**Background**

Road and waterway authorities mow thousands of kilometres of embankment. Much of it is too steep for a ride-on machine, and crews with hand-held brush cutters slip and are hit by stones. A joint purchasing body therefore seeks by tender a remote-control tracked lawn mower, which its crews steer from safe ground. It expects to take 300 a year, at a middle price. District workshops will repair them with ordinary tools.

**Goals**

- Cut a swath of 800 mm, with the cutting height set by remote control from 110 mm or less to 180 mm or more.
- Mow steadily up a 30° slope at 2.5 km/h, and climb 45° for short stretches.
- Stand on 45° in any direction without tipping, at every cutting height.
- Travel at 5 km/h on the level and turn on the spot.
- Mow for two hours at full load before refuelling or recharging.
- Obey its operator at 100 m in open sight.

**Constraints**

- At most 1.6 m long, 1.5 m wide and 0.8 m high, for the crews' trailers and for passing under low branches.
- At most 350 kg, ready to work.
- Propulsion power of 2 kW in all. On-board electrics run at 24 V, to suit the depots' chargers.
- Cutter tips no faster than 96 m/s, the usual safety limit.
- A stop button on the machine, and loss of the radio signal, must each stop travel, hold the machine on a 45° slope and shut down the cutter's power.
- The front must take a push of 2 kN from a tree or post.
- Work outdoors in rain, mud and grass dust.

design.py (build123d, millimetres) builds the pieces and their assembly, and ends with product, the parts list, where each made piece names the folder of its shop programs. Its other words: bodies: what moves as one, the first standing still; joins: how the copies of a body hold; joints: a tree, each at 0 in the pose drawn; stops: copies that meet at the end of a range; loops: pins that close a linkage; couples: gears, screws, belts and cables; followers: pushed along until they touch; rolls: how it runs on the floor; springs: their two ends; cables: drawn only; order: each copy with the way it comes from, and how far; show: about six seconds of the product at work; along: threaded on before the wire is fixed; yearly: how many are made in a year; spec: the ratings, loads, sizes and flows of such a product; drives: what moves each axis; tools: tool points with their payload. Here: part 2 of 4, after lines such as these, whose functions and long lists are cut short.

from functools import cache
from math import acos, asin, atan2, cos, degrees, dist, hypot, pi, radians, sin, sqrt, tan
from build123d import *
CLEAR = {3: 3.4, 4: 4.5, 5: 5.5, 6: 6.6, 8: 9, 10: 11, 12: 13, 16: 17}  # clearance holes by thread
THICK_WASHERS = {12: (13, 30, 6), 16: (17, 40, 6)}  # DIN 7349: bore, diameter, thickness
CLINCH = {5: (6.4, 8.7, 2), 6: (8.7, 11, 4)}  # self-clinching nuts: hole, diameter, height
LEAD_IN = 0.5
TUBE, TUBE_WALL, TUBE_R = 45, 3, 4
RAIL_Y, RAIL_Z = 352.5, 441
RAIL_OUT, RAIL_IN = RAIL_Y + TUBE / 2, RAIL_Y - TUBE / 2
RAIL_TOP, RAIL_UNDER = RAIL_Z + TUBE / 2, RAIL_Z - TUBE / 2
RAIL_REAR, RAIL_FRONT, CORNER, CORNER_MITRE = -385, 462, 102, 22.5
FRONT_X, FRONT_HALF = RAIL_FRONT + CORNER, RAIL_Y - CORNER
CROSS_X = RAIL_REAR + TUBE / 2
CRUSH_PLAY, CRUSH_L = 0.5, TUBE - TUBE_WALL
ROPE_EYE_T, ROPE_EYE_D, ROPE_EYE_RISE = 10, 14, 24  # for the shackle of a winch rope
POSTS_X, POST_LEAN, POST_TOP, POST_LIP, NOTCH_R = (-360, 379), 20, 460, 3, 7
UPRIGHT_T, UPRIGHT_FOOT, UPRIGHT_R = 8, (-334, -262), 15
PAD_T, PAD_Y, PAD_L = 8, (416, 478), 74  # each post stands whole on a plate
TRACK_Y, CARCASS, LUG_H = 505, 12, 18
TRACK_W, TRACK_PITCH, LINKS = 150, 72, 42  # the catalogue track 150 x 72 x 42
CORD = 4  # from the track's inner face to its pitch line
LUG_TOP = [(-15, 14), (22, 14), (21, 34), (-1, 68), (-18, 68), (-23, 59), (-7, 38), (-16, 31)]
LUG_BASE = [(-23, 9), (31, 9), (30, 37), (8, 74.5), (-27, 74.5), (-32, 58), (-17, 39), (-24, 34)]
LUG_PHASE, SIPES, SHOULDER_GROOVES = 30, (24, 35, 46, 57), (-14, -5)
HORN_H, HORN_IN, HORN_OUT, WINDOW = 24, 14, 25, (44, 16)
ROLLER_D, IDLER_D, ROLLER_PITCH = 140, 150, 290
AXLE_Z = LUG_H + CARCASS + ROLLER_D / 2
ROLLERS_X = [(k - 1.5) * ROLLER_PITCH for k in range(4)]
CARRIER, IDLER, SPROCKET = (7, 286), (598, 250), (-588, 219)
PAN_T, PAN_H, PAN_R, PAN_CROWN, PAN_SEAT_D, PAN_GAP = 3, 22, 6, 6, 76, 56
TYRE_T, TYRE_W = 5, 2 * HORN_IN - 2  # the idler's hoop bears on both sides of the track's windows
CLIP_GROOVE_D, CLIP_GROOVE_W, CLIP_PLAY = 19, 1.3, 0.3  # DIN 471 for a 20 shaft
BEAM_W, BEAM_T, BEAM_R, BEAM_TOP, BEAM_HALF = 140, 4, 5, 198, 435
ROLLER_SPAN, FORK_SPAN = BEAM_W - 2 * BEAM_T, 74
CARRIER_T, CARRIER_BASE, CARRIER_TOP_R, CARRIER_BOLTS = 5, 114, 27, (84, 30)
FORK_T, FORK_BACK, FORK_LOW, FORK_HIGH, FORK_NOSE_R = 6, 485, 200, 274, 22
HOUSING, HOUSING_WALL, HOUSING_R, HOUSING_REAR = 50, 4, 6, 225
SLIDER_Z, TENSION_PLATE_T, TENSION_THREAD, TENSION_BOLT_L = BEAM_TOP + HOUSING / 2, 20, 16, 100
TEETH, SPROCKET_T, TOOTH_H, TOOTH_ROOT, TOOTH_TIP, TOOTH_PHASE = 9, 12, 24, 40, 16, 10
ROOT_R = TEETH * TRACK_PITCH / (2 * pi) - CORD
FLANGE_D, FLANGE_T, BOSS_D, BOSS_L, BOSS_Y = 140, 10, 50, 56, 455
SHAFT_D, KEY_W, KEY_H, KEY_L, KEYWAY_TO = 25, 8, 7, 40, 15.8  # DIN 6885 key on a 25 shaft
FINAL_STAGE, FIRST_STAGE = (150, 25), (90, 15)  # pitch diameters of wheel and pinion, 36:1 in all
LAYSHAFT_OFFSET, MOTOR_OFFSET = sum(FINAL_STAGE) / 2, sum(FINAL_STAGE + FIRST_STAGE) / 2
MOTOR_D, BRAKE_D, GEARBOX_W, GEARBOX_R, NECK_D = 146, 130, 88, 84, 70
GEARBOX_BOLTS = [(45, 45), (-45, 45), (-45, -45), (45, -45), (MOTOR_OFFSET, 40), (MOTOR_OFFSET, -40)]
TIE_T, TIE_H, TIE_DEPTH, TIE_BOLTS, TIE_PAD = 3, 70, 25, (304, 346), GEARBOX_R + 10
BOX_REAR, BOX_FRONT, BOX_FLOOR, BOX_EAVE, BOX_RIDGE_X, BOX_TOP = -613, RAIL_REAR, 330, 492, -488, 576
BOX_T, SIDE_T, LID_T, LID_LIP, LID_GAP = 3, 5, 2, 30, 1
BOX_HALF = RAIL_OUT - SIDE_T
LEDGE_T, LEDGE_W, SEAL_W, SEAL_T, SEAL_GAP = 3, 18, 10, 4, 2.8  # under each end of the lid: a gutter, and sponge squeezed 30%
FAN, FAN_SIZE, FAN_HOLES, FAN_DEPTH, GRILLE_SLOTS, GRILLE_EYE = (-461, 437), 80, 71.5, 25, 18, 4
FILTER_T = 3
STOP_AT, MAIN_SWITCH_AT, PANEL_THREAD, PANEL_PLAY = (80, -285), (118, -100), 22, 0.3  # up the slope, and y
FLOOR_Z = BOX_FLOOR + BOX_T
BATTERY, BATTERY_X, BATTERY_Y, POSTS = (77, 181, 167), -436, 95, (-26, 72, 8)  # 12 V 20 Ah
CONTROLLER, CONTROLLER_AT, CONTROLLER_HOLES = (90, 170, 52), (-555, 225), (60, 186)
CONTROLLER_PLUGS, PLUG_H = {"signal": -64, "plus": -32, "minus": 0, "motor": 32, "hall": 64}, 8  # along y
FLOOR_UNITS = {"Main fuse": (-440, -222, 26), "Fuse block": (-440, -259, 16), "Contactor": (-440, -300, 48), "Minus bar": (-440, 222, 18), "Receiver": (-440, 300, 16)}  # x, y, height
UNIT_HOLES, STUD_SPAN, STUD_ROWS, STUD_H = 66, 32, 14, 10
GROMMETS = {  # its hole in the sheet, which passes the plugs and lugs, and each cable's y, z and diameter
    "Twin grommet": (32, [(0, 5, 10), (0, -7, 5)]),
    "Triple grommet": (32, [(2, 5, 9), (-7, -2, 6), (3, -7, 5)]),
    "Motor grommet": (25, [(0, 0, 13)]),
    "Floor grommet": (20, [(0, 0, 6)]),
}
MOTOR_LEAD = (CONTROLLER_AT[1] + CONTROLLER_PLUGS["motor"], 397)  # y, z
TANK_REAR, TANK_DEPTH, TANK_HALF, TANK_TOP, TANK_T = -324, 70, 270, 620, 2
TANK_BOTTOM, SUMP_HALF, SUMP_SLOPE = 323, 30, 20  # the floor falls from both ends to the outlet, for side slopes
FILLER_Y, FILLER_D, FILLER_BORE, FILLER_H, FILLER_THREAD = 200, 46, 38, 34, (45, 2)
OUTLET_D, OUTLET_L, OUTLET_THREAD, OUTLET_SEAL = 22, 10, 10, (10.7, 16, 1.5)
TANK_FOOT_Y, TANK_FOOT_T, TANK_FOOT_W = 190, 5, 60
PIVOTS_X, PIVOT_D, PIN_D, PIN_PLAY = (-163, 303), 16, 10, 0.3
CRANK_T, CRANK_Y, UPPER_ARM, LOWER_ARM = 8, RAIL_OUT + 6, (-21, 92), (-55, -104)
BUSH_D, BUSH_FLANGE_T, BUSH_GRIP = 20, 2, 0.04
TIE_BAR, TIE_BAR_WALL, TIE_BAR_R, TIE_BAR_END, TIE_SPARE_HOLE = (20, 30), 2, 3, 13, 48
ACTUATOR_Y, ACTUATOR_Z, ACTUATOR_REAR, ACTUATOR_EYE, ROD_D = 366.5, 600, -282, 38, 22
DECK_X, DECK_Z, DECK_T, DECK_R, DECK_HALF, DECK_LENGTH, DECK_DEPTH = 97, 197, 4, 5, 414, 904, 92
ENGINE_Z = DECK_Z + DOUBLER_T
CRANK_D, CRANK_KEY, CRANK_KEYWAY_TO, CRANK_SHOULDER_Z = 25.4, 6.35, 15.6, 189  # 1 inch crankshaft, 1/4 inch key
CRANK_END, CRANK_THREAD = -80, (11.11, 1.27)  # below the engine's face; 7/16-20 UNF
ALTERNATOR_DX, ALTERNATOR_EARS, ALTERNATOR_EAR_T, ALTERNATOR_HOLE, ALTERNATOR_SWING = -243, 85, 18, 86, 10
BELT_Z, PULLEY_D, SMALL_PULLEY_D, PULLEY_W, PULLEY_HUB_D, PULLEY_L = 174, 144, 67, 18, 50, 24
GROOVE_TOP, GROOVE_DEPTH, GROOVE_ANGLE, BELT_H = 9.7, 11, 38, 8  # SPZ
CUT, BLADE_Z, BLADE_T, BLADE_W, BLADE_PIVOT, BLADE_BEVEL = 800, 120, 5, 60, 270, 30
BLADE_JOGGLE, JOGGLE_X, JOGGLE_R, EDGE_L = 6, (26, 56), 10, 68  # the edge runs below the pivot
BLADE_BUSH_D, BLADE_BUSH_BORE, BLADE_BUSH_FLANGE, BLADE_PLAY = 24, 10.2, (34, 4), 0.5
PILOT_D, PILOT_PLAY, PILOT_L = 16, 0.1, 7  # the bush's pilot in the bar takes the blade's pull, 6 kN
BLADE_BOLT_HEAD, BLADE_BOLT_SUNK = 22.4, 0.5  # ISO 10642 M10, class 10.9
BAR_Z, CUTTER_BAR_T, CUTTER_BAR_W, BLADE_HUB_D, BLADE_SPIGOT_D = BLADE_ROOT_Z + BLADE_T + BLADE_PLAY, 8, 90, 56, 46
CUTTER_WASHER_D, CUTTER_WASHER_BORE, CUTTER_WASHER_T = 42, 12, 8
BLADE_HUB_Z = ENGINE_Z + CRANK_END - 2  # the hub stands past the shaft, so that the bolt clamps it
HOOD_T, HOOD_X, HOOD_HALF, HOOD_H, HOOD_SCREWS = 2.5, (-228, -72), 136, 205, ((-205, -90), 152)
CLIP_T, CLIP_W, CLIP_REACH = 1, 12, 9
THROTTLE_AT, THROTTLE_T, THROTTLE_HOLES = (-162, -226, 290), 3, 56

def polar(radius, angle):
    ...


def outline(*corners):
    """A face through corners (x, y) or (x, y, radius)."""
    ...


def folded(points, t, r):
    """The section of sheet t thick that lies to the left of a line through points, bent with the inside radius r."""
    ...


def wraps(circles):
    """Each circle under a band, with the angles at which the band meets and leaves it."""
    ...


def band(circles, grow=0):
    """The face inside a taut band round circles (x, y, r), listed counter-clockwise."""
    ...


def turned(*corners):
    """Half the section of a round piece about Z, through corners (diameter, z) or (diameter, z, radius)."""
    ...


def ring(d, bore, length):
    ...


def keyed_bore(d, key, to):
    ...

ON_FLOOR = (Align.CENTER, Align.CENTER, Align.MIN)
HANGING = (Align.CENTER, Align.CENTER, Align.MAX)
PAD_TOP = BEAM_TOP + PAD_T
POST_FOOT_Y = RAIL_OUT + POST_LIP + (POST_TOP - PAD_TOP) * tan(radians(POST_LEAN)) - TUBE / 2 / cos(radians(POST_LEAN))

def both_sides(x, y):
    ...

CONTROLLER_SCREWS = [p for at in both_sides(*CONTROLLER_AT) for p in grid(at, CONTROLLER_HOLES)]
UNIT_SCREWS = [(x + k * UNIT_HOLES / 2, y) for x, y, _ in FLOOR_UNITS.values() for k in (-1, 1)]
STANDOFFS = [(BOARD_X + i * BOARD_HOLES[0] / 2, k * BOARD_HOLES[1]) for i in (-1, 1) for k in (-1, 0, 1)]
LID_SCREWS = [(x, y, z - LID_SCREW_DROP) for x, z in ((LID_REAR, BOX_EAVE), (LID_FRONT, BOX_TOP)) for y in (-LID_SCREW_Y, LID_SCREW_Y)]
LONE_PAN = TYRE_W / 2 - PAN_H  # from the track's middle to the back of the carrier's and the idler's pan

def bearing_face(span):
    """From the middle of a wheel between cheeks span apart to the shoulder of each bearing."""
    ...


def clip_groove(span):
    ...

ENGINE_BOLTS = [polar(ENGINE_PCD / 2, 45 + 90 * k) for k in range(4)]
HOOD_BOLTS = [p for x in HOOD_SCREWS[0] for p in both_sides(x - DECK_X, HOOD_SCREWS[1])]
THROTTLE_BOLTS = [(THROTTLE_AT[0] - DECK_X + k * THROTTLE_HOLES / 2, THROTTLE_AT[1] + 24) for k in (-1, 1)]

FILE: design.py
@cache
def make_alternator_hood():
    brim = HOOD_SCREWS[1] + 12
    left = [(brim, HOOD_T), (HOOD_HALF, HOOD_T), (HOOD_HALF, HOOD_H - 60), (HOOD_HALF - 75, HOOD_H)]
    with BuildPart() as hood:
        extrude(Plane.YZ.offset(HOOD_X[0] - DECK_X) * folded(left + [(-y, z) for y, z in left[::-1]], HOOD_T, HOOD_T), HOOD_X[1] - HOOD_X[0], dir=(1, 0, 0))
        with Locations(*HOOD_BOLTS):
            Hole(CLEAR[6] / 2)
    return hood.part


@cache
def make_throttle_bracket():
    """Its upright face lies on y = 0."""
    rise = THROTTLE_AT[2] - DECK_Z
    with BuildPart() as bracket:
        extrude(Plane.YZ * folded([(0, rise + 32), (0, 0), (40, 0)], THROTTLE_T, THROTTLE_T), 58, both=True)
        fillet(bracket.edges().filter_by(Axis.Y).group_by(Axis.Z)[-1], 8)
        with Locations(*[(x + DECK_X - THROTTLE_AT[0], y - THROTTLE_AT[1]) for x, y in THROTTLE_BOLTS]):
            Hole(CLEAR[6] / 2)
        with BuildSketch(Plane.XZ):
            with Locations((0, rise)), GridLocations(THROTTLE_HOLES, 0, 2, 1):
                Circle(CLEAR[6] / 2)
        extrude(amount=-THROTTLE_T, mode=Mode.SUBTRACT)
    return bracket.part


# ---------------------------------------------------------------- cutter
PULLEY_Z = CRANK_SHOULDER_Z - PULLEY_L
GROOVE_Z = BELT_Z - PULLEY_Z


def groove_half(depth):
    return GROOVE_TOP / 2 - depth * tan(radians(GROOVE_ANGLE / 2))


def vee_groove(d, z):
    floor = groove_half(GROOVE_DEPTH)
    return [(d, z - GROOVE_TOP / 2), (d - 2 * GROOVE_DEPTH, z - floor), (d - 2 * GROOVE_DEPTH, z + floor), (d, z + GROOVE_TOP / 2)]


@cache
def make_crank_pulley():
    with BuildPart() as pulley:
        Cylinder(PULLEY_D / 2, PULLEY_W, align=ON_FLOOR)
        Cylinder(PULLEY_HUB_D / 2, PULLEY_L, align=ON_FLOOR)
        Hole(CRANK_D / 2)
        ends = pulley.faces().sort_by(Axis.Z)
        chamfer(ends[0].edges() + ends[-1].edges(), LEAD_IN)
        revolve(turned(*vee_groove(PULLEY_D, GROOVE_Z)), Axis.Z, mode=Mode.SUBTRACT)
        extrude(keyed_bore(CRANK_D, CRANK_KEY, CRANK_KEYWAY_TO), PULLEY_L, mode=Mode.SUBTRACT)
    return pulley.part


BLADE_HUB_L, BLADE_SPIGOT_L = PULLEY_Z - BLADE_HUB_Z, BAR_Z + CUTTER_BAR_T - BLADE_HUB_Z


@cache
def make_blade_hub():
    with BuildPart() as part:
        Cylinder(BLADE_SPIGOT_D / 2, BLADE_SPIGOT_L, align=ON_FLOOR)
        with Locations((0, 0, BLADE_SPIGOT_L)):
            Cylinder(BLADE_HUB_D / 2, BLADE_HUB_L - BLADE_SPIGOT_L, align=ON_FLOOR)
        Hole(CRANK_D / 2)
        ends = part.faces().sort_by(Axis.Z)
        chamfer(ends[0].edges() + ends[-1].edges(), LEAD_IN)
        extrude(keyed_bore(CRANK_D, CRANK_KEY, CRANK_KEYWAY_TO), BLADE_HUB_L, mode=Mode.SUBTRACT)
    return part.part


@cache
def make_cutter_bar():
    with BuildPart() as bar:
        with BuildSketch():
            add(band([(0, 0, CUTTER_BAR_W / 2), (BLADE_PIVOT, 0, BLADE_W / 2), (0, 0, CUTTER_BAR_W / 2), (-BLADE_PIVOT, 0, BLADE_W / 2)]))
            Circle((BLADE_SPIGOT_D + 0.2) / 2, mode=Mode.SUBTRACT)
            with GridLocations(2 * BLADE_PIVOT, 0, 2, 1):
                Circle(PILOT_D / 2, mode=Mode.SUBTRACT)
        extrude(amount=CUTTER_BAR_T)
    return bar.part


@cache
def make_cutter_washer():
    return ring(CUTTER_WASHER_D, CUTTER_WASHER_BORE, CUTTER_WASHER_T)


BLADE_L = sqrt((CUT / 2) ** 2 - (BLADE_W / 2) ** 2) - BLADE_PIVOT


def blade_blank():
    half, (first, second) = BLADE_W / 2, JOGGLE_X
    with BuildPart() as blank:
        extrude(Plane.XZ * folded([(-half, BLADE_JOGGLE), (first, BLADE_JOGGLE), (second, 0), (BLADE_L, 0)], BLADE_T, JOGGLE_R), half, both=True)
        fillet(blank.edges().filter_by(Axis.Z).group_by(Axis.X)[0], half - 2)
        Hole((BLADE_BUSH_D + 0.4) / 2)
    return blank.part


@cache
def make_blade():
    """Its edge is at -Y: the crankshaft turns clockwise, seen from above."""
    run = BLADE_T / tan(radians(BLADE_BEVEL))
    with BuildPart() as blade:
        add(blade_blank())
        extrude(Plane.YZ.offset(BLADE_L) * outline((-BLADE_W / 2, 0), (run - BLADE_W / 2, BLADE_T), (-BLADE_W / 2, BLADE_T)), EDGE_L, dir=(-1, 0, 0), mode=Mode.SUBTRACT)
    return blade.part


BLADE_BUSH_L = BLADE_T + BLADE_PLAY
BUSH_SINK_D = BLADE_BOLT_HEAD + 2 * BLADE_BOLT_SUNK


@cache
def make_blade_bush():
    """z = 0 is the face that the blade lies on."""
    (flange, t), pilot, top = BLADE_BUSH_FLANGE, PILOT_D - PILOT_PLAY, BLADE_BUSH_L + PILOT_L
    with BuildPart() as bush:
        revolve(turned((BUSH_SINK_D, -t), (flange, -t), (flange, 0), (BLADE_BUSH_D, 0), (BLADE_BUSH_D, BLADE_BUSH_L), (pilot, BLADE_BUSH_L), (pilot, top - LEAD_IN), (pilot - 2 * LEAD_IN, top),
                       (BLADE_BUSH_BORE, top), (BLADE_BUSH_BORE, (BUSH_SINK_D - BLADE_BUSH_BORE) / 2 - t)), Axis.Z)
    return bush.part


# ---------------------------------------------------------------- fuel tank; the origin lies at the foot of its back
TANK_H, TANK_MID = TANK_TOP - TANK_BOTTOM, TANK_DEPTH / 2
OUTLET_SPIGOT_D, FILLER_SPIGOT_D = 16, 42


TANK_KNEE = (TANK_HALF - SUMP_HALF) * tan(radians(SUMP_SLOPE))
TROUGH = [(-TANK_HALF, TANK_H), (-TANK_HALF, TANK_KNEE), (-SUMP_HALF, 0), (SUMP_HALF, 0), (TANK_HALF, TANK_KNEE), (TANK_HALF, TANK_H)]  # y, z


def tank_outline():
    return outline(TROUGH[0], *[(*corner, 2 * TANK_T) for corner in TROUGH[1:-1]], TROUGH[-1])


@cache
def make_tank_shell():
    """The front and the top."""
    with BuildPart() as shell:
        extrude(Plane.XZ * folded([(TANK_DEPTH, 0), (TANK_DEPTH, TANK_H), (TANK_T, TANK_H)], TANK_T, TANK_T), TANK_HALF, both=True)
        extrude(Plane.YZ * tank_outline(), TANK_DEPTH, mode=Mode.INTERSECT)
        with Locations((TANK_MID, FILLER_Y, TANK_H)):
            Cylinder((FILLER_SPIGOT_D + 0.2) / 2, 4 * TANK_T, mode=Mode.SUBTRACT)
    return shell.part


@cache
def make_tank_back():
    with BuildPart() as back:
        extrude(tank_outline(), TANK_T)
    return back.part


@cache
def make_tank_trough():
    """One strip makes both ends and the floor."""
    front, top = TANK_DEPTH - TANK_T, TANK_H - TANK_T
    with BuildPart() as trough:
        extrude(Plane.YZ * folded(TROUGH, TANK_T, TANK_T), TANK_DEPTH, dir=(1, 0, 0))
        extrude(Plane.XZ * outline((TANK_T, -1), (front, -1), (front, top, TANK_T), (TANK_T, top)), TANK_HALF + 1, both=True, mode=Mode.INTERSECT)
        with Locations((TANK_MID, 0, 0)):
            Hole((OUTLET_SPIGOT_D + 0.2) / 2)
    return trough.part


@cache
def make_tank_foot():
    with BuildPart() as foot:
        extrude(Plane.XZ * folded([(CROSS_X - TANK_REAR - 16, 0), (0, 0), (0, 70)], TANK_FOOT_T, TANK_FOOT_T), TANK_FOOT_W / 2, both=True)
        with Locations((CROSS_X - TANK_REAR, 0)):
            Hole(CLEAR[8] / 2)
    return foot.part


FILLER_RELIEF = (42, 4, 14)  # diameter, width, and the thread above it


@cache
def make_filler_neck():
    (d, _), (neck, relief, thread) = FILLER_THREAD, FILLER_RELIEF
    under = FILLER_H - thread
    with BuildPart() as part:
        revolve(turned((FILLER_BORE, -TANK_T), (FILLER_SPIGOT_D, -TANK_T), (FILLER_SPIGOT_D, 0), (FILLER_D, 0), (FILLER_D, under - relief), (neck, under - relief), (neck, under), (d, under), (d, FILLER_H - 1.5), (d - 3, FILLER_H), (FILLER_BORE, FILLER_H)), Axis.Z)
    return part.part


@cache
def make_tank_outlet():
    with BuildPart() as outlet:
        Cylinder(OUTLET_D / 2, OUTLET_L, align=HANGING)
        Cylinder(OUTLET_SPIGOT_D / 2, TANK_T, align=ON_FLOOR)
        Hole(OUTLET_THREAD / 2)
    return outlet.part


# ---------------------------------------------------------------- standard parts
HEXAGON = {4: (7, 2.8, 3.2, 1.8), 5: (8, 3.5, 4.7, 1.5), 6: (10, 4, 5.2, 1.8), 8: (13, 5.3, 6.8, 2.4), 10: (16, 6.4, 8.4, 3), CRANK_THREAD[0]: (16, 7.1), 12: (18, 7.5, 10.8, 3.6), 16: (24, 10, 14.8, 4.8)}  # flats, head, nut, nylon collar


def hexagon(flats, height):
    corners, edge = flats / cos(radians(30)), min(flats * 0.062, height / 3)
    with BuildPart() as part:
        with BuildSketch():
            RegularPolygon(corners / 2, 6)
        extrude(amount=height)
        revolve(turned((0, 0), (flats, 0), (corners + 0.1, edge), (corners + 0.1, height - edge), (flats, height), (0, height)), Axis.Z, mode=Mode.INTERSECT)
    return part.part


def shank(d, length):
    return turned((0, -length), (d - 1.2, -length), (d, 0.6 - length), (d, 0), (0, 0))


@cache
def make_hex_bolt(d, length):
    with BuildPart() as bolt:
        add(hexagon(*HEXAGON[d][:2]))
        revolve(shank(d, length), Axis.Z)
    return bolt.part


@cache
def make_coach_bolt():
    with BuildPart() as bolt:
        revolve(turned((0, 0), (24, 0), (24, 1), (12, 5.5, 8), (0, 5.5)), Axis.Z)
        Box(10.5, 10.5, 3.5, align=HANGING)
        revolve(shank(10, 40), Axis.Z)
    return bolt.part


@cache
def make_threaded_rod(d, length):
    with BuildPart() as rod:
        revolve(shank(d, length), Axis.Z)
    return rod.part


@cache
def make_round_screw(d, length, head_d, head_h, crown, socket):
    with BuildPart() as screw:
        revolve(turned((0, 0), (head_d, 0), (head_d, head_h, crown), (0, head_h)), Axis.Z)
        revolve(shank(d, length), Axis.Z)
        with BuildSketch(Plane.XY.offset(head_h)):
            RegularPolygon(socket / 2, 6, major_radius=False)
        extrude(amount=-head_h / 2, mode=Mode.SUBTRACT)
    return screw.part


@cache
def make_blade_bolt():
    head, length = BLADE_BOLT_HEAD, 30
    with BuildPart() as screw:
        revolve(turned((0, 0), (0, -length), (8, -length), (10, 1 - length), (10, (10 - head) / 2), (head, 0)), Axis.Z)
        with BuildSketch():
            RegularPolygon(3, 6, major_radius=False)
        extrude(amount=-4, mode=Mode.SUBTRACT)
    return screw.part


@cache
def make_flange_nut():
    with BuildPart() as nut:
        add(hexagon(15, 9.6))
        revolve(turned((0, 0), (21.8, 0), (21.8, 1.5), (15, 3), (14, 9.6), (13, 11.4), (0, 11.4)), Axis.Z)
        Hole(5)
    return nut.part


@cache
def make_nut(d, lock=False):
    flats, _, height, collar = HEXAGON[d]
    with BuildPart() as nut:
        add(hexagon(flats, height))
        if lock:
            with Locations((0, 0, height)):
                Cone(0.47 * flats, 0.4 * flats, collar, align=ON_FLOOR)
        Hole(d / 2)
    return nut.part


@cache
def make_clinch_nut(d):
    hole, across, height = CLINCH[d]
    with BuildPart() as nut:
        Cylinder(across / 2, height, align=ON_FLOOR)
        Cylinder(hole / 2, 0.9, align=HANGING)
        Hole(d / 2)
    return nut.part


@cache
def make_castle_nut():
    with BuildPart() as nut:
        add(hexagon(24, 13))
        Cylinder(11, 19, align=ON_FLOOR)
        Hole(8)
        with Locations((0, 0, 13)), PolarLocations(0, 3, 0, 180):
            Box(30, 4.5, 6, align=ON_FLOOR, mode=Mode.SUBTRACT)
    return nut.part


@cache
def make_washer(bore, d, t):
    return ring(d, bore, t)


@cache
def make_clevis_pin(d, length, head_d, head_h, grip, hole):
    """ISO 2341 B; the split pin's hole lies along X, grip below the head."""
    with BuildPart() as pin:
        revolve(turned((0, -length), (d - 2, -length), (d, 1.5 - length), (d, 0), (head_d, 0), (head_d, head_h - 1), (head_d - 2, head_h), (0, head_h)), Axis.Z)
        with Locations(Pos(0, 0, -grip) * Rot(0, 90, 0)):
            Cylinder(hole / 2, 2 * d, mode=Mode.SUBTRACT)
    return pin.part


@cache
def make_split_pin(d, across):
    """ISO 1234, as spread, along X through a shaft that is across thick."""
    wire, half, eye = d - 0.3, across / 2 + 0.5, 0.9 * d
    with BuildPart() as pin:
        with Locations(Rot(0, 90, 0)):
            Cylinder(wire / 2, 2 * half + wire)
        with BuildSketch():
            with Locations((half + eye, 0)):
                Circle(eye)
                Circle(eye - wire / 2, mode=Mode.SUBTRACT)
            with Locations(*[Pos(-half - wire / 4, 0) * Rot(0, 0, a) for a in (135, -135)]):
                Rectangle(2.5 * d, wire / 2, align=(Align.MIN, Align.CENTER))
        extrude(amount=0.4 * wire, both=True)
    return pin.part


@cache
def make_circlip():
    with BuildPart() as clip:
        with BuildSketch():
            with Locations((-0.6, 0)):
                Circle(11.8)
            with Locations((11.4, 0)):
                RectangleRounded(4.4, 11, 2)
            Circle(CLIP_GROOVE_D / 2, mode=Mode.SUBTRACT)
            Rectangle(20, 2, align=(Align.MIN, Align.CENTER), mode=Mode.SUBTRACT)
        extrude(amount=1.2)
    return clip.part


@cache
def make_flanged_bush():
    with BuildPart() as bush:
        Cylinder((BUSH_D + BUSH_GRIP) / 2, CRANK_T, align=ON_FLOOR)
        Cylinder(14, BUSH_FLANGE_T, align=HANGING)
        Hole((PIVOT_D + 0.08) / 2)
    return bush.part


@cache
def make_key(w, h, length):
    """Its height lies along X and its length along Z."""
    with BuildPart() as key:
        with BuildSketch(Plane.YZ):
            SlotOverall(length, w, rotation=90)
        extrude(amount=h)
    return key.part


@cache
def make_cable_clip(bore):
    """The cable runs along Y; the foot lies toward +X."""
    outside, screw = bore / 2 + CLIP_T, bore / 2 + CLIP_REACH
    with BuildPart() as clip:
        with BuildSketch(Plane.XZ):
            Rectangle(screw + CLIP_W / 2, 2 * CLIP_T, align=(Align.MIN, Align.MIN))
            with Locations((0, outside + 0.2)):
                Circle(outside)
                Circle(bore / 2 + 0.1, mode=Mode.SUBTRACT)
        extrude(amount=CLIP_W / 2, both=True)
        with Locations((screw, 0)):
            Hole(CLEAR[6] / 2)
    return clip.part


@cache
def make_grommet(name):
    """A slit runs to each cable, so that it goes on a finished lead."""
    hole, cables = GROMMETS[name]
    lip = hole + 4
    with BuildPart() as grommet:
        revolve(turned((0, -2.5), (lip, -2.5, 1), (lip, 0), (hole, 0), (hole, BOX_T), (lip, BOX_T), (lip, BOX_T + 2.5, 1), (0, BOX_T + 2.5)), Axis.Z)
        for x, y, d in cables:
            with Locations(Pos(x, y) * Rot(0, 0, degrees(atan2(y, x)))):
                Hole(d / 2)
                Box(hole, 0.1, hole, align=(Align.MIN, Align.CENTER, Align.CENTER), mode=Mode.SUBTRACT)
    return grommet.part


# ---------------------------------------------------------------- bought units
TRACK_WHEELS = [(*SPROCKET, ROOT_R), (ROLLERS_X[0], AXLE_Z, ROLLER_D / 2), (ROLLERS_X[-1], AXLE_Z, ROLLER_D / 2), (*IDLER, IDLER_D / 2), (*CARRIER, ROLLER_D / 2)]


def track_station(links):
    """The place on the track's inner face that lies so many links on from the sprocket's rearmost tooth: x along it, z outward."""
    runs, arcs = [], wraps(TRACK_WHEELS)
    for (circle, start, end), (following, _, _) in zip(arcs, arcs[1:] + arcs[:1]):
        runs += [(circle, start, radians(end - start) * (circle[2] + CORD), True), (circle, end, sqrt(dist(circle[:2], following[:2]) ** 2 - (circle[2] - following[2]) ** 2), False)]
    loop = sum(run[2] for run in runs)
    way = (radians(TOOTH_PHASE + 160 - arcs[0][1] % 360) * (ROOT_R + CORD) + links * loop / LINKS) % loop
    for (x, z, r), angle, length, curved in runs:
        if way <= length:
            break
        way -= length
    out = Vector(polar(1, angle + curved * degrees(way / (r + CORD))))
    at = Vector(x, z) + out * r + Vector(-out.Y, out.X) * way * (not curved)
    return Plane((at.X, 0, at.Y), x_dir=(out.Y, 0, -out.X), z_dir=(out.X, 0, out.Y)).location


@cache
def make_track():
    with BuildPart() as lug:
        extrude(Plane.XY.offset(CARCASS) * outline(*LUG_BASE), 8, dir=(0, 0, -1))
        loft([Plane.XY.offset(CARCASS) * outline(*LUG_BASE), Plane.XY.offset(CARCASS + LUG_H) * outline(*LUG_TOP)], ruled=True)
        with Locations(*[(0, y, CARCASS + LUG_H) for y in SIPES]):
            Box(90, 1.5, 3, mode=Mode.SUBTRACT)
        with Locations(*[Pos(x, LUG_BASE[3][1], CARCASS + 1) * Rot(20, 0, 0) for x in SHOULDER_GROOVES]):
            Box(2, 3, 2 * LUG_H, align=ON_FLOOR, mode=Mode.SUBTRACT)
    with BuildPart() as horns:
        with BuildSketch(Plane.XY.offset(3)):
            with Locations((0, (HORN_IN + HORN_OUT) / 2)):
                Rectangle(34, HORN_OUT - HORN_IN)
        with BuildSketch(Plane.XY.offset(-HORN_H)):
            with Locations((0, (HORN_IN + HORN_OUT) / 2)):
                Rectangle(11, 6)
        loft()
    with BuildPart() as track:
        extrude(Plane.XZ * band(TRACK_WHEELS, CARCASS), TRACK_W / 2, both=True)
        extrude(Plane.XZ * band(TRACK_WHEELS), TRACK_W, both=True, mode=Mode.SUBTRACT)
        with Locations(*[track_station(k) for k in range(LINKS)]):
            Box(*WINDOW, 4 * CARCASS, mode=Mode.SUBTRACT)
        for shape, phase in ((lug.part, LUG_PHASE / TRACK_PITCH + 0.5), (lug.part.mirror(Plane.XZ), LUG_PHASE / TRACK_PITCH), (horns.part, 0.5), (horns.part.mirror(Plane.XZ), 0.5)):
            with Locations(*[track_station(k + phase) for k in range(LINKS)]):
                add(shape)
        split(bisect_by=Plane.XY)  # the floor flattens the lugs that round the end rollers
    return track.part


# The geared motor is drawn about its output axis, with z = 0 on the side plate's inner face and the motor at +X.
NECK_L, SHAFT_END = BOSS_Y - BOX_HALF - 4, BOSS_Y + BOSS_L - BOX_HALF + 31
SHAFT_SHOULDER, SHAFT_PIN = BOSS_Y - BOX_HALF, BOSS_Y + BOSS_L - BOX_HALF + THICK_WASHERS[16][2] + 15.2
STATOR_Z, BRAKE_Z = (-GEARBOX_W - 105, -GEARBOX_W - 20), -GEARBOX_W - 165
OUTPUT_BEARINGS, OUTPUT_BEARING, OUTPUT_SEAL = (-28, NECK_L - 24), (30.2, 55, 13), (30.1, 55, 7)  # 6006 and its lip seal
GEAR_GAP = 0.4


@cache
def make_gearbox_case():
    with BuildPart() as case:
        extrude(band([(0, 0, GEARBOX_R), (MOTOR_OFFSET, 0, 62)]), -GEARBOX_W)
        with Locations((-TIE_PAD, 0, -GEARBOX_W)):
            Box(30, TIE_H - 10, GEARBOX_W, align=(Align.MIN, Align.CENTER, Align.MIN))
        with Locations((MOTOR_OFFSET, 0, -GEARBOX_W)):
            Cylinder(MOTOR_D / 2, 20, align=HANGING)
        revolve(turned((0, 0), (NECK_D, 0), (NECK_D, 14), (NECK_D - 6, 20), (NECK_D - 6, NECK_L, 3), (0, NECK_L)), Axis.Z)
        with Locations((0, 0, -60)):
            Cylinder(15.1, 200, align=ON_FLOOR, mode=Mode.SUBTRACT)
        for z, (_, d, width) in ((OUTPUT_BEARINGS[0], OUTPUT_BEARING), (OUTPUT_BEARINGS[1], OUTPUT_BEARING), (NECK_L - OUTPUT_SEAL[2], OUTPUT_SEAL)):
            with Locations((0, 0, z)):
                Cylinder(d / 2, width, align=ON_FLOOR, mode=Mode.SUBTRACT)
        extrude(Plane.XY.offset(-55) * band([(0, 0, FINAL_STAGE[0] / 2 + 2), (LAYSHAFT_OFFSET, 0, FINAL_STAGE[1] / 2 + 4)]), 20, mode=Mode.SUBTRACT)
        extrude(Plane.XY.offset(-76) * band([(LAYSHAFT_OFFSET, 0, FIRST_STAGE[0] / 2 + 2), (MOTOR_OFFSET, 0, FIRST_STAGE[1] / 2 + 4)]), 21, mode=Mode.SUBTRACT)
        with Locations((LAYSHAFT_OFFSET, 0, -20)):
            Cylinder(8.6, 65, align=HANGING, mode=Mode.SUBTRACT)
        with Locations((MOTOR_OFFSET, 0, -60)):
            Cylinder(9.1, 100, align=HANGING, mode=Mode.SUBTRACT)
        with Locations(*GEARBOX_BOLTS):
            Cylinder(5, 24, align=HANGING, mode=Mode.SUBTRACT)
        with Locations(*[Pos(-TIE_PAD, 0, y - BOX_HALF) * Rot(0, 90, 0) for y in TIE_BOLTS]):
            Cylinder(5, 24, align=ON_FLOOR, mode=Mode.SUBTRACT)
    return case.part


@cache
def make_gearbox_shaft():
    end, wheel = SHAFT_SHOULDER + BOSS_L - 2, FINAL_STAGE[0] - GEAR_GAP
    with BuildPart() as shaft:
        revolve(turned((0, -59), (30, -59), (30, -54.8), (wheel, -54.8), (wheel, -35.2), (30, -35.2), (30, SHAFT_SHOULDER), (SHAFT_D - 0.02, SHAFT_SHOULDER), (SHAFT_D - 0.02, end - 1), (SHAFT_D - 2, end), (16, end), (16, SHAFT_END - 1), (14, SHAFT_END), (0, SHAFT_END)), Axis.Z)
        with Locations((SHAFT_D / 2 - 4, 0, SHAFT_SHOULDER + BOSS_L / 2)):
            add(make_key(KEY_W, KEY_H, KEY_L), mode=Mode.SUBTRACT)
        with Locations(Pos(0, 0, SHAFT_PIN) * Rot(0, 90, 0)):
            Cylinder(2, 20, mode=Mode.SUBTRACT)
    return shaft.part


@cache
def make_gearbox_layshaft():
    pinion, wheel = FINAL_STAGE[1] - GEAR_GAP, FIRST_STAGE[0] - GEAR_GAP
    with BuildPart() as shaft:
        revolve(turned((0, -84), (17, -84), (17, -75.8), (wheel, -75.8), (wheel, -59), (pinion, -59), (pinion, -35.2), (17, -35.2), (17, -21), (0, -21)), Axis.Z)
    return shaft.part


@cache
def make_motor_stator():
    with BuildPart() as stator:
        with BuildSketch(Plane.XY.offset(STATOR_Z[0])):
            Circle(MOTOR_D / 2 - 8)
            with PolarLocations(MOTOR_D / 2 - 5, 30):
                Rectangle(10, 4)
            Circle(35.5, mode=Mode.SUBTRACT)
        extrude(amount=STATOR_Z[1] - STATOR_Z[0])
        with Locations(Pos(MOTOR_D / 2 - 10, 0, MOTOR_LEAD[0] - BOX_HALF - 10) * Rot(0, 90, 0)):
            Cylinder(10, 12, align=ON_FLOOR)  # gland of the phase cable
    return stator.part

@cache
def make_motor_rotor():
    with BuildPart() as rotor:
        revolve(turned((0, BRAKE_Z + 10), (18, BRAKE_Z + 10), (18, STATOR_Z[0] + 0.2), (70, STATOR_Z[0] + 0.2), (70, STATOR_Z[1] - 0.2), (18, STATOR_Z[1] - 0.2), (18, -76.5), (FIRST_STAGE[1] - GEAR_GAP, -76.5), (FIRST_STAGE[1] - GEAR_GAP, -58), (0, -58)), Axis.Z)
    return rotor.part


@cache
def make_motor_brake():
    top = STATOR_Z[0]
    with BuildPart() as brake:
        revolve(turned((0, BRAKE_Z), (BRAKE_D, BRAKE_Z, 6), (BRAKE_D, top - 12), (MOTOR_D, top - 12, 4), (MOTOR_D, top), (18.2, top), (18.2, BRAKE_Z + 9), (0, BRAKE_Z + 9)), Axis.Z)
    return brake.part


# The actuator is drawn from its rear eye along X, with its motor toward -Y.
ACTUATOR_L, WORM_AT = ACTUATOR_EYE - ACTUATOR_REAR, (72, 22)
FORK_HALF = 12.5
ACTUATOR_SCREWS = [(34, 22, 30), (78, 22, 20), (88, 22, 27), (124, 20, 27), (124, -20, 27), *[(WORM_AT[0] + k * 24, -118, WORM_AT[1]) for k in (-1, 1)]]


@cache
def make_actuator_eye():
    with BuildPart() as eye:
        extrude(Plane.XZ * outline((-17, -16, 15), (24, -16), (24, 16), (-17, 16, 15)), FORK_HALF, both=True)
        with Locations((22, 0, 4)):
            Box(4, 40, 46)
        Box(2 * 20, UPRIGHT_T + 1, 60, mode=Mode.SUBTRACT)
        with Locations(Rot(90, 0, 0)):
            Hole((PIN_D + 0.1) / 2)
    return eye.part


@cache
def make_actuator_case():
    with BuildPart() as case:
        extrude(Plane.XZ * outline((24, -20, 3), (96, -20), (96, 44, 3), (24, 44, 8)), 22, both=True)
        extrude(Plane.YZ.offset(96) * outline((-20, -20, 19), (20, -20, 19), (20, 44, 4), (-20, 44, 4)), 40, dir=(1, 0, 0))
        with Locations(Pos(WORM_AT[0], -22, WORM_AT[1]) * Rot(90, 0, 0)):
            Cylinder(31, 18, align=ON_FLOOR)
        with Locations(Pos(104, 0, 0) * Rot(0, 90, 0)):
            Cylinder(ROD_D / 2 + 0.05, 40, align=ON_FLOOR, mode=Mode.SUBTRACT)
    return case.part


@cache
def make_actuator_tube():
    with BuildPart() as tube:
        with BuildSketch(Plane.YZ.offset(136)):
            Circle(19)
            add(outline((-15, 0), (15, 0), (15, 38, 3), (-15, 38, 3)))
            Circle(ROD_D / 2 + 0.05, mode=Mode.SUBTRACT)
        extrude(amount=114)
    return tube.part


@cache
def make_actuator_wiper():
    with BuildPart() as wiper:
        with BuildSketch(Plane.YZ.offset(250)):
            Circle(19.5)
            add(outline((-15.5, 0), (15.5, 0), (15.5, 38.5, 3), (-15.5, 38.5, 3)))
            Circle(ROD_D / 2 + 0.05, mode=Mode.SUBTRACT)
        extrude(amount=3)
    return wiper.part


@cache
def make_actuator_motor():
    with BuildPart() as motor:
        Cylinder(30, 52, align=ON_FLOOR)
    return motor.part


@cache
def make_actuator_cap():
    with BuildPart() as cap:
        revolve(turned((0, 0), (62, 0), (62, 26, 4), (30, 26), (30, 31, 3), (0, 31)), Axis.Z)
    return cap.part


@cache
def make_screw_head():
    with BuildPart() as head:
        revolve(turned((0, 0), (5.6, 0), (5.6, 2, 1.2), (0, 2)), Axis.Z)
        with Locations((0, 0, 2)), PolarLocations(0, 2, 0, 180):
            Box(3, 0.7, 2, mode=Mode.SUBTRACT)
    return head.part


@cache
def make_actuator_rod():
    with BuildPart() as rod:
        with BuildSketch(Plane.YZ.offset(135)):
            Circle(ROD_D / 2)
        extrude(amount=ACTUATOR_L + 13 - 135)
        with Locations((ACTUATOR_L, 0, 0)):
            with GridLocations(0, TIE_BAR[0] + 9, 1, 2):
                Box(50, 10, 30, mode=Mode.SUBTRACT)
            with Locations(Rot(90, 0, 0)):
                Hole((PIN_D + 0.1) / 2)
    return rod.part


# The engine is drawn about its crankshaft, with z = 0 on its mounting face.
COWL_FOOT, COWL_TOP, OIL_FILLER = 192, 291, (18, 52)
GRILLE_SCREWS = [polar(74, 80 + 120 * k) for k in range(3)]
COWL_ROWS = [(10, 122, 270, 96, 286), (80, 123, 264, 88, 282), (150, 118, 252, 80, 270), (210, 110, 238, 70, 253), (248, 100, 220, 60, 233), (264, 82, 201, 46, 210)]  # x, half width, shoulder, half width and height of the raised panel


@cache
def make_engine_block():
    with BuildPart() as block:
        extrude(outline((-118, -108, 60), (112, -108, 30), (112, 108, 30), (-118, 108, 60)), 62)
        extrude(Plane.XY.offset(62) * outline((-112, -100, 70), (105, -100, 25), (105, 100, 25), (-112, 100, 70)), COWL_FOOT - 62)
        with Locations(*ENGINE_BOLTS):
            Cylinder(14, 36, align=ON_FLOOR)  # feet
        with Locations((0, 0, 62)), PolarLocations(112, 8, 22.5):
            Cylinder(10, 30)  # sump bolts
        with Locations((190, 0, 122)):
            Box(180, 96, 100)
            with Locations((-14, 0, 0)), GridLocations(12, 0, 11, 1):
                Box(4, 132, 128)  # cylinder fins
        with Locations((-52, -122, 70)):
            Cylinder(34, COWL_FOOT - 70, align=ON_FLOOR)  # starter
        with Locations((190, 95, 140)):
            Box(56, 70, 50)  # carburettor
            Cylinder(24, 62, align=HANGING)
        with Locations(Pos(OIL_FILLER[0], -100, OIL_FILLER[1]) * Rot(90, 0, 0)):
            Cylinder(16, 46, align=ON_FLOOR)  # oil filler
        with Locations(Pos(250, -48, 125) * Rot(90, 0, 0)):
            Cylinder(16, 30, align=ON_FLOOR)  # exhaust stub
        Cylinder(32, 10, align=HANGING)
        Cylinder(17.6, 2 * COWL_FOOT, mode=Mode.SUBTRACT)
        with Locations((0, 0, 100)):
            Cylinder(66, 70, mode=Mode.SUBTRACT)
        with Locations(*ENGINE_BOLTS):
            Cylinder(5, 28, align=ON_FLOOR, mode=Mode.SUBTRACT)
    return block.part


def cowl_section(x, half, shoulder, panel, top):
    side = [(half + 3, COWL_FOOT), (half, shoulder, 7), (panel + 5, top - 5, 3), (panel, top, 3)]
    return Plane.YZ.offset(x) * outline(*side, (0, top + 4, 8 * panel), *[(-y, *rest) for y, *rest in side[::-1]])


@cache
def make_engine_cowl():
    with BuildPart() as cowl:
        loft([cowl_section(*row) for row in COWL_ROWS])
        revolve(turned((0, COWL_FOOT), (262, COWL_FOOT), (254, 276, 14), (0, 284)), Axis.Z)
        extrude(Plane.XZ.offset(-100) * outline((-10, COWL_FOOT + 4), (235, COWL_FOOT + 4), (232, 252, 20), (130, 284, 150), (-6, 280, 25)), 78, dir=(0, 1, 0))  # air cleaner
        with Locations((18, 160, 284), (205, 150, 262)):
            Box(30, 16, 18)  # its latches
        revolve(turned((0, 260), (226, 260), (216, COWL_TOP + 6, 4), (0, COWL_TOP + 6)), Axis.Z)
        with BuildSketch(Plane.XY.offset(COWL_TOP + 6)):
            for k in range(8):
                Circle(97 - 8.5 * k)
                Circle(92 - 8.5 * k, mode=Mode.SUBTRACT)
            with PolarLocations(0, 3, 20, 180):
                Rectangle(200, 4, mode=Mode.SUBTRACT)
        extrude(amount=-14, mode=Mode.SUBTRACT)
        with Locations((0, 0, COWL_TOP)):
            Cylinder(30, 7.5, align=ON_FLOOR)  # the grille's boss
            with Locations(*GRILLE_SCREWS):
                Cylinder(7, 6, align=ON_FLOOR)
        with Locations((0, 0, COWL_FOOT)):
            Cylinder(102, COWL_TOP - COWL_FOOT, align=ON_FLOOR, mode=Mode.SUBTRACT)
    return cowl.part


@cache
def make_rocker_cover():
    with BuildPart() as cover:
        with Locations((280, 0, 128)):
            Box(36, 96, 116, align=(Align.MIN, Align.CENTER, Align.CENTER))
        fillet(cover.edges().group_by(Axis.X)[1:][0] + cover.edges().group_by(Axis.X)[-1], 15)
    return cover.part


@cache
def make_silencer():
    with BuildPart() as silencer:
        extrude(Plane.XY.offset(45) * outline((112, -205, 22), (308, -205, 22), (308, -78, 22), (112, -78, 22)), COWL_FOOT - 48)
        fillet(silencer.edges().group_by(Axis.Z)[-1], 10)
        with Locations(*[(210, -205, z) for z in range(62, 125, 15)]):
            Box(130, 8, 7, mode=Mode.SUBTRACT)  # louvres of the heat guard
        with BuildSketch(Plane.XZ.offset(205)):
            with Locations((245, 150)):
                Circle(24)
                Circle(18, mode=Mode.SUBTRACT)
        extrude(amount=-2, mode=Mode.SUBTRACT)  # the guard's pressed ring
        with Locations((178, -135, COWL_FOOT - 3), (243, -135, COWL_FOOT - 3)):
            add(hexagon(10, 2.5))
        with Locations(Pos(308, -150, 100) * Rot(0, 90, 0)):
            Cylinder(15, 12, align=ON_FLOOR)
            Cylinder(13, 60, mode=Mode.SUBTRACT)
    return silencer.part


@cache
def make_oil_cap():
    with BuildPart() as cap:
        Cylinder(13, 6, align=ON_FLOOR)
        Box(22, 6, 16, align=ON_FLOOR)
    return cap.part


CRANK_KEY_L = 50
CRANK_KEY_AT = (CRANK_D / 2 - 3.6, 0, (CRANK_END + CRANK_SHOULDER_Z - ENGINE_Z) / 2)


@cache
def make_crankshaft():
    shoulder, d = CRANK_SHOULDER_Z - ENGINE_Z, CRANK_D - 0.02
    with BuildPart() as shaft:
        revolve(turned((0, CRANK_END), (d - 2, CRANK_END), (d, CRANK_END + 1), (d, shoulder), (35, shoulder), (35, 65.2), (128, 65.2), (128, 134.8), (35, 134.8), (35, COWL_FOOT + 4), (196, COWL_FOOT + 4), (196, COWL_FOOT + 44), (0, COWL_FOOT + 44)), Axis.Z)
        with Locations((0, 0, COWL_FOOT + 44)), PolarLocations(78, 14):
            Box(38, 3, 34, align=ON_FLOOR)  # cooling fan on the flywheel
        with Locations(CRANK_KEY_AT):
            add(make_key(CRANK_KEY, CRANK_KEY, CRANK_KEY_L), mode=Mode.SUBTRACT)
        with Locations((0, 0, CRANK_END)):
            Cylinder(CRANK_THREAD[0] / 2, 36, align=ON_FLOOR, mode=Mode.SUBTRACT)
    return shaft.part


ALTERNATOR_STUDS = (-68, 0, 30)


@cache
def make_alternator_case():
    with BuildPart() as case:
        revolve(turned((17.2, 0), (126, 0, 4), (130, 45), (136, 45), (136, 85), (130, 85), (126, 140, 14), (0, 140), (0, 110), (17.2, 110), (17.2, 95), (90, 95), (90, 35), (17.2, 35)), Axis.Z)
        with BuildSketch():
            SlotCenterToCenter(2 * ALTERNATOR_EARS, 28, rotation=90)
            Circle(20, mode=Mode.SUBTRACT)
        extrude(amount=ALTERNATOR_EAR_T)
        with Locations(*both_sides(0, ALTERNATOR_EARS)):
            Hole(10.5 / 2)
        with Locations((0, 0, 115)), PolarLocations(64, 18):
            Box(12, 8, 26, mode=Mode.SUBTRACT)  # vents
        with Locations(ALTERNATOR_STUDS):
            Box(20, 40, 24)  # regulator, with the plus and minus studs at its ends
    return case.part


@cache
def make_alternator_rotor():
    z = BELT_Z - DECK_Z
    with BuildPart() as rotor:
        revolve(turned((0, z - 8), (SMALL_PULLEY_D, z - 8), *vee_groove(SMALL_PULLEY_D, z), (SMALL_PULLEY_D, z + 8), (17, z + 8), (17, 35.2), (89, 35.2), (89, 94.8), (17, 94.8), (17, 108), (0, 108)), Axis.Z)
    return rotor.part


@cache
def make_vee_belt():
    path = band([(0, 0, PULLEY_D / 2), (ALTERNATOR_DX, 0, SMALL_PULLEY_D / 2)]).outer_wire()
    section = Plane(path @ 0, x_dir=(path % 0).cross(Vector(0, 0, 1)), z_dir=-(path % 0))
    inward = -1 if section.x_dir.dot(path @ 0 - Vector(ALTERNATOR_DX / 2, 0, 0)) > 0 else 1
    with BuildPart() as belt:
        sweep(section * outline((0, -groove_half(0)), (inward * BELT_H, -groove_half(BELT_H)), (inward * BELT_H, groove_half(BELT_H)), (0, groove_half(0))), path)
    return belt.part


@cache
def make_throttle_actuator():
    """It lies on z = 0."""
    with BuildPart() as actuator:
        extrude(outline((-43, -38, 5), (43, -38, 5), (43, 8, 8), (18, 32, 20), (-18, 32, 20), (-43, 8, 8)), 34)
        fillet(actuator.edges().group_by(Axis.Z)[-1], 3)
        extrude(Plane.XY.offset(34) * outline((-37, -32, 2), (37, -32, 2), (37, 5, 4), (15, 26, 14), (-15, 26, 14), (-37, 5, 4)), 1, dir=(0, 0, -1), mode=Mode.SUBTRACT)  # its cover, inside a rim
        with Locations((0, -12, 33), (0, -20, 33)):
            Box(46, 1.5, 2)
        with Locations((0, 8, 34)):
            Cylinder(5, 6)
        with Locations(Pos(43, -12, 18) * Rot(0, 90, 0)):
            Cylinder(5, 24)
        with GridLocations(THROTTLE_HOLES, 0, 2, 1):
            Cylinder(3, 16, align=ON_FLOOR, mode=Mode.SUBTRACT)
    return actuator.part


@cache
def make_fuel_cap():
    """z = 0 is where it seals on the neck."""
    with BuildPart() as cap:
        revolve(turned((0, 0), (FILLER_THREAD[0], 0), (FILLER_THREAD[0], -11), (62, -11, 2), (62, 2, 4), (30, 7, 30), (0, 7)), Axis.Z)
        with Locations((0, 0, -5)), PolarLocations(36, 10):
            Cylinder(6.5, 30, mode=Mode.SUBTRACT)
    return cap.part


TAP_BARB, TAP_BORE = (0, 28, -11), 4.5


@cache
def make_fuel_tap():
    """z = 0 is where it seals; its body swivels on the hollow bolt, so that the barb is aimed before that is drawn tight."""
    with BuildPart() as tap:
        revolve(turned((0, 12), (OUTLET_THREAD, 12), (OUTLET_THREAD, 0), (18, 0), (18, -3), (22, -3), (22, -18, 2), (0, -18)), Axis.Z)
        with Locations((0, 0, -22)):
            add(hexagon(14, 4))
        with Locations(Pos(TAP_BARB) * Rot(90, 0, 0)):
            Cylinder(3.5, TAP_BARB[1], align=ON_FLOOR)
        with Locations((0, -15, TAP_BARB[2])):
            Box(6, 10, 12)  # lever
        with Locations(Pos(0, 0, TAP_BARB[2] - TAP_BORE / 2), Pos(0, 0, TAP_BARB[2]) * Rot(-90, 0, 0)):
            Cylinder(TAP_BORE / 2, 40, align=ON_FLOOR, mode=Mode.SUBTRACT)
    return tap.part


@cache
def make_battery():
    with BuildPart() as battery:
        Box(*BATTERY, align=ON_FLOOR)
        fillet(battery.edges().filter_by(Axis.Z), 4)
        with Locations((0, 0, BATTERY[2])), Locations(*both_sides(*POSTS[:2])):
            Cylinder(6, POSTS[2], align=ON_FLOOR)
    return battery.part


@cache
def make_controller():
    w, length, h = CONTROLLER
    with BuildPart() as controller:
        Box(w, length, h, align=ON_FLOOR)
        with Locations((0, 0, h)), GridLocations(10, 0, 8, 1):
            Box(6, length, 14, mode=Mode.SUBTRACT)
        with Locations(*[(0, y, h - 7) for y in CONTROLLER_PLUGS.values()]):
            Cylinder(9, PLUG_H + 7, align=ON_FLOOR)
        Box(w - 14, CONTROLLER_HOLES[1] + 14, 3, align=ON_FLOOR)
        with GridLocations(*CONTROLLER_HOLES, 2, 2):
            Hole(CLEAR[5] / 2)
    return controller.part


@cache
def make_floor_unit(name, w, studs, rows=1):
    """A fuse holder, contactor, bus bar or receiver on its two-hole foot, with its studs or plugs on top."""
    h = FLOOR_UNITS[name][2]
    with BuildPart() as unit:
        Box(50, w, h, align=ON_FLOOR)
        fillet(unit.edges().filter_by(Axis.Z), 4)
        with BuildSketch():
            RectangleRounded(UNIT_HOLES + 14, 20, 4)
            with GridLocations(UNIT_HOLES, 0, 2, 1):
                Circle(CLEAR[5] / 2, mode=Mode.SUBTRACT)
        extrude(amount=3)
        with Locations((0, 0, h)), GridLocations(STUD_SPAN / (studs - 1), STUD_ROWS, studs, rows):
            Cylinder(4, STUD_H, align=ON_FLOOR)
    return unit.part


@cache
def make_fan():
    with BuildPart() as fan:
        with BuildSketch():
            RectangleRounded(FAN_SIZE, FAN_SIZE, 4)
            Circle(38, mode=Mode.SUBTRACT)
            with GridLocations(FAN_HOLES, FAN_HOLES, 2, 2):
                Circle(CLEAR[4] / 2, mode=Mode.SUBTRACT)
        extrude(amount=FAN_DEPTH)
        with Locations((0, 0, 3)):
            Cylinder(16, FAN_DEPTH - 3, align=ON_FLOOR)
        with Locations((0, 0, FAN_DEPTH - 1)), PolarLocations(0, 2, 45, 180):
            Box(78, 4, 2)
        with Locations((0, 0, 12)), PolarLocations(25, 7):
            Box(22, 20, 1.2, rotation=(40, 0, 0))
    return fan.part


@cache
def make_fan_filter():
    """Its frame and ribs; the mesh between them isn't drawn"""
    with BuildPart() as frame:
        with BuildSketch():
            RectangleRounded(FAN_SIZE, FAN_SIZE, 4)
            Circle(38, mode=Mode.SUBTRACT)
            with PolarLocations(0, 3, 0, 180):
                Rectangle(78, 1.5)
            with GridLocations(FAN_HOLES, FAN_HOLES, 2, 2):
                Circle(CLEAR[4] / 2, mode=Mode.SUBTRACT)
        extrude(amount=FILTER_T)
    return frame.part


@cache
def make_stop_button():
    with BuildPart() as button:
        revolve(turned((0, -48), (PANEL_THREAD, -48), (PANEL_THREAD, 2), (29, 2), (29, 14), (18, 14), (18, 20), (38, 20), (38, 28, 5), (0, 30)), Axis.Z)
    return button.part


@cache
def make_stop_guard():
    with BuildPart() as guard:
        revolve(turned((22.3, 0), (50, 0), (62, 37, 1), (57, 37, 1), (45.6, 2), (22.3, 2)), Axis.Z)
        extrude(Plane.XZ * outline((-13, 17, 10), (13, 17, 10), (23, 44), (-23, 44)), 40, both=True, mode=Mode.SUBTRACT)
    return guard.part


@cache
def make_panel_fitting(d, head_d, head_h, depth):
    """A round unit that its own nut clamps in a wall; z = 0 is the wall's outer face."""
    with BuildPart() as fitting:
        revolve(turned((0, -depth), (d, -depth), (d, 0), (head_d, 0), (head_d, head_h, min(3, head_h / 2)), (0, head_h)), Axis.Z)
    return fitting.part


@cache
def make_panel_nut(d):
    with BuildPart() as nut:
        add(hexagon(d + 6, 5))
        Hole(d / 2)
    return nut.part


# ---------------------------------------------------------------- where each copy lies, what holds it, and when it goes in
X, Y, Z = Vector(1, 0, 0), Vector(0, 1, 0), Vector(0, 0, 1)
SIDES = {-1: "right", 1: "left"}
PLACES, BODIES, JOINS, ORDER = {}, {"frame": []}, [], []
JOINTS, LOOPS, COUPLES, FOLLOWERS, STOPS, DRIVES, SPRINGS, WHEELS, CABLES = [], [], [], [], [], [], [], [], []


def on(point, z=Z, x=None):
    """The place at point whose Z and X point these ways."""
    z = Vector(z)
    return Plane(point, x_dir=x or (Y if abs(z.X) > 0.9 else X - z * z.X), z_dir=z).location


def upright(x, y, z, angle=0):
    """The place of a plate that stands along the machine, turned by angle as seen from the right."""
    return on((x, y, z), -Y, (cos(radians(angle)), 0, sin(radians(angle))))


def put(piece, place, body="frame"):
    PLACES.setdefault(piece, []).append(place)
    copy = f"{piece}-{len(PLACES[piece])}"
    BODIES.setdefault(body, []).append(copy)
    return copy


def step(steps, copies, way=None, travel=0):
    steps.append({"put": copies, **({"from": list(way), "travel": travel} if way else {})})


def fit(steps, piece, place, way=None, travel=0, body="frame", **joins):
    """Puts one copy, as a step of its own; weld=[...], press=[...] and the like name what it is joined to."""
    copy = put(piece, place, body)
    step(steps, [copy], way, travel)
    JOINS.extend([copy, other, how] for how, others in joins.items() for other in others)
    return copy


def fit_round(piece, place, *moves, body="frame"):
    """One copy that has to go round something; the moves lead from its place outward."""
    ORDER.append({"put": [put(piece, place, body)], "path": [list(move) for move in moves]})


def fit_all(steps, piece, points, way, travel, body="frame"):
    """Screws, nuts or washers that come from the same side."""
    copies = [put(piece, on(point, way), body) for point in points]
    step(steps, copies, way, travel)
    return copies


def bolt_through(steps, bolt, nut, points, way, grip, body="frame", nut_travel=22):
    fit_all(steps, bolt, points, way, grip + 22, body)
    fit_all(steps, nut, [Vector(point) - way * grip for point in points], -way, nut_travel, body)


def clinch(steps, sheet, piece, points, way, body="frame"):
    """Nuts pressed into a sheet before it is welded and coated."""
    JOINS.extend([nut, sheet, "press"] for nut in fit_all(steps, piece, points, way, 8, body))


def fit_crush_tubes(thread, mouths, way):
    fit_all(ORDER, f"Crush tube M{thread}", [Vector(mouth) - way * CRUSH_L for mouth in mouths], way, CRUSH_L + 5)


def fit_group(steps, name, own, way, travel):
    steps.append({"group": name, "steps": own})
    step(steps, ["@" + name], way, travel)


def hinge(name, parent, point, axis, **more):
    JOINTS.append({"name": name, "type": "hinge", "on": parent, "moves": name, "at": list(point), "axis": list(axis), **more})


def slide(name, parent, point, axis, travel, **more):
    JOINTS.append({"name": name, "type": "slide", "on": parent, "moves": name, "at": list(point), "axis": list(axis), "range": list(travel), **more})


def mirrored(side, place, z):
    """The right-hand place of a piece that is symmetric about the height z, or its left-hand one."""
    return place if side < 0 else Pos(0, 0, z) * Rot(180, 0, 0) * Pos(0, 0, -z) * place


def weld_frame():
    """MIG fillet and butt welds, in one jig."""
    cross = fit(ORDER, "Cross tube", on((CROSS_X, -RAIL_IN, RAIL_Z), Z, Y))
    rails = {s: fit(ORDER, "Rail", on((RAIL_REAR, s * RAIL_Y, RAIL_Z), s * Z), s * Y, 30, weld=[cross]) for s in SIDES}
    corners = [fit(ORDER, "Corner tube", mirrored(s, Pos(FRONT_X, -FRONT_HALF, RAIL_Z) * Rot(0, 0, -135), RAIL_Z), Z, 60, weld=[rails[s]]) for s in SIDES]
    front = fit(ORDER, "Front tube", Pos(FRONT_X, FRONT_HALF, RAIL_Z) * Rot(0, 0, -90), Z, 60, weld=corners)
    fit(ORDER, "Rope eye", upright(FRONT_X + TUBE / 2, 0, RAIL_TOP + ROPE_EYE_RISE), Z, 60, weld=[front])
    own = []
    box = fit(own, "Box body", Pos(), weld=[cross])
    for x, y in STANDOFFS:
        fit(own, "Standoff", Pos(x, y, BOX_FLOOR), -Z, 15, press=[box])
    clinch(own, box, "Clinch nut M5", [(x, y, BOX_FLOOR) for x, y in CONTROLLER_SCREWS + UNIT_SCREWS], -Z)
    for points, way in ((LID_SCREWS[:2], X), (LID_SCREWS[2:], -X)):
        clinch(own, box, "Clinch nut M6", [Vector(p) + way * (LID_T + BOX_T) for p in points], way)
    fit_group(ORDER, "box", own, -X, 30)
    for s in SIDES:
        out, along = Vector(0, s * cos(radians(POST_LEAN)), sin(radians(POST_LEAN))), Vector(0, -s * sin(radians(POST_LEAN)), cos(radians(POST_LEAN)))
        plate = fit(ORDER, "Side plate", upright(0, s * (BOX_HALF + SIDE_T / 2), 0), s * Y, 30, weld=[box, rails[s]])
        posts = [fit(ORDER, "Post", on((x, s * POST_FOOT_Y, PAD_TOP), along.cross(out), along), s * Y, 60, weld=[rails[s]]) for x in POSTS_X]
        gusset = fit(ORDER, "Gusset", mirrored(s, Pos(0, 0, PAD_TOP - PAD_T / 2), PAD_TOP - PAD_T / 2), s * Y, 120, weld=[plate, posts[0]])
        pad = fit(ORDER, "Post pad", Pos(POSTS_X[1], s * sum(PAD_Y) / 2, BEAM_TOP), -Z, 30, weld=[posts[1]])
        beam = fit(ORDER, "Track beam", Pos(0, s * TRACK_Y, BEAM_TOP), -Z, 30, weld=[gusset, pad])
        for x in POSTS_X:
            fit(ORDER, "Beam diaphragm", on((x, s * TRACK_Y, BEAM_TOP - BEAM_T), X), -Z, 130, weld=[beam])
        fit(ORDER, "Battery tray", Pos(BATTERY_X, s * BATTERY_Y, FLOOR_Z), Z, 260, weld=[box])
        fit(ORDER, "Lid ledge", Pos(0, s * (BOX_HALF - LEDGE_W / 2), 0), Z, 100, weld=[plate])
        housing = fit(ORDER, "Tension housing", Pos(HOUSING_REAR, s * TRACK_Y, SLIDER_Z), Z, 30, weld=[beam])
        fit(ORDER, "Tension plate", on((HOUSING_REAR, s * TRACK_Y, SLIDER_Z), -X), Z, 60, weld=[housing, beam])
        fit(ORDER, "Actuator upright", upright(ACTUATOR_REAR, s * ACTUATOR_Y, ACTUATOR_Z), Z, 30, weld=[rails[s]])


def fit_wheel(steps, name, parent, side, centre, kind, way, travel):
    """A hub on two bearings, and the fixed axle that is bolted between two cheeks. It returns what the track runs on."""
    centre, own = Vector(centre[0], side * TRACK_Y, centre[1]), []
    size, span, cheek = {"road": ("Roller", ROLLER_SPAN, BEAM_T), "carrier": ("Idler", FORK_SPAN, CARRIER_T), "idler": ("Idler", FORK_SPAN, FORK_T)}[kind]
    barrel = fit(own, f"{size} hub", on(centre, side * Y), body=name)
    seats = [(e * Y, PAN_GAP / 2) for e in (-1, 1)] if kind == "road" else [(side * Y, LONE_PAN)]
    pans = [fit(own, "Roller pan", on(centre + out * far, out), out, 70, name, weld=[barrel]) for out, far in seats]
    if kind == "idler":
        pans = [fit(own, "Idler tyre", on(centre - Y * TYRE_W / 2, Y), -side * Y, 60, name, weld=pans)]
    for out in (-Y, Y):
        seat = on(centre + out * bearing_face(span), out)
        inner = put("Bearing 2RS inner ring", seat, parent)
        outer = put("Bearing 2RS outer ring", seat, name)
        JOINS.append([outer, barrel, "press"])
        step(own, [inner, outer], out, 25)
        if out is not Y:
            fit(own, f"{size} spacer", on(centre - Y * bearing_face(span), Y), Y, span, parent)
    fit(own, f"{size} axle", on(centre, side * Y), Y, span + 10, parent)
    for out in (-Y, Y):
        fit(own, "Circlip", on(centre + out * clip_groove(span), out), out, 15, parent)
    fit_group(steps, name, own, way, travel)
    for out in (-Y, Y):
        fit_all(steps, "Axle washer", [centre + out * (span / 2 + cheek)], out, 10, parent)
        fit_all(steps, "Axle bolt, thread lock", [centre + out * (span / 2 + cheek + 2.5)], out, 28, parent)
    hinge(name, parent, centre, Y)
    return pans
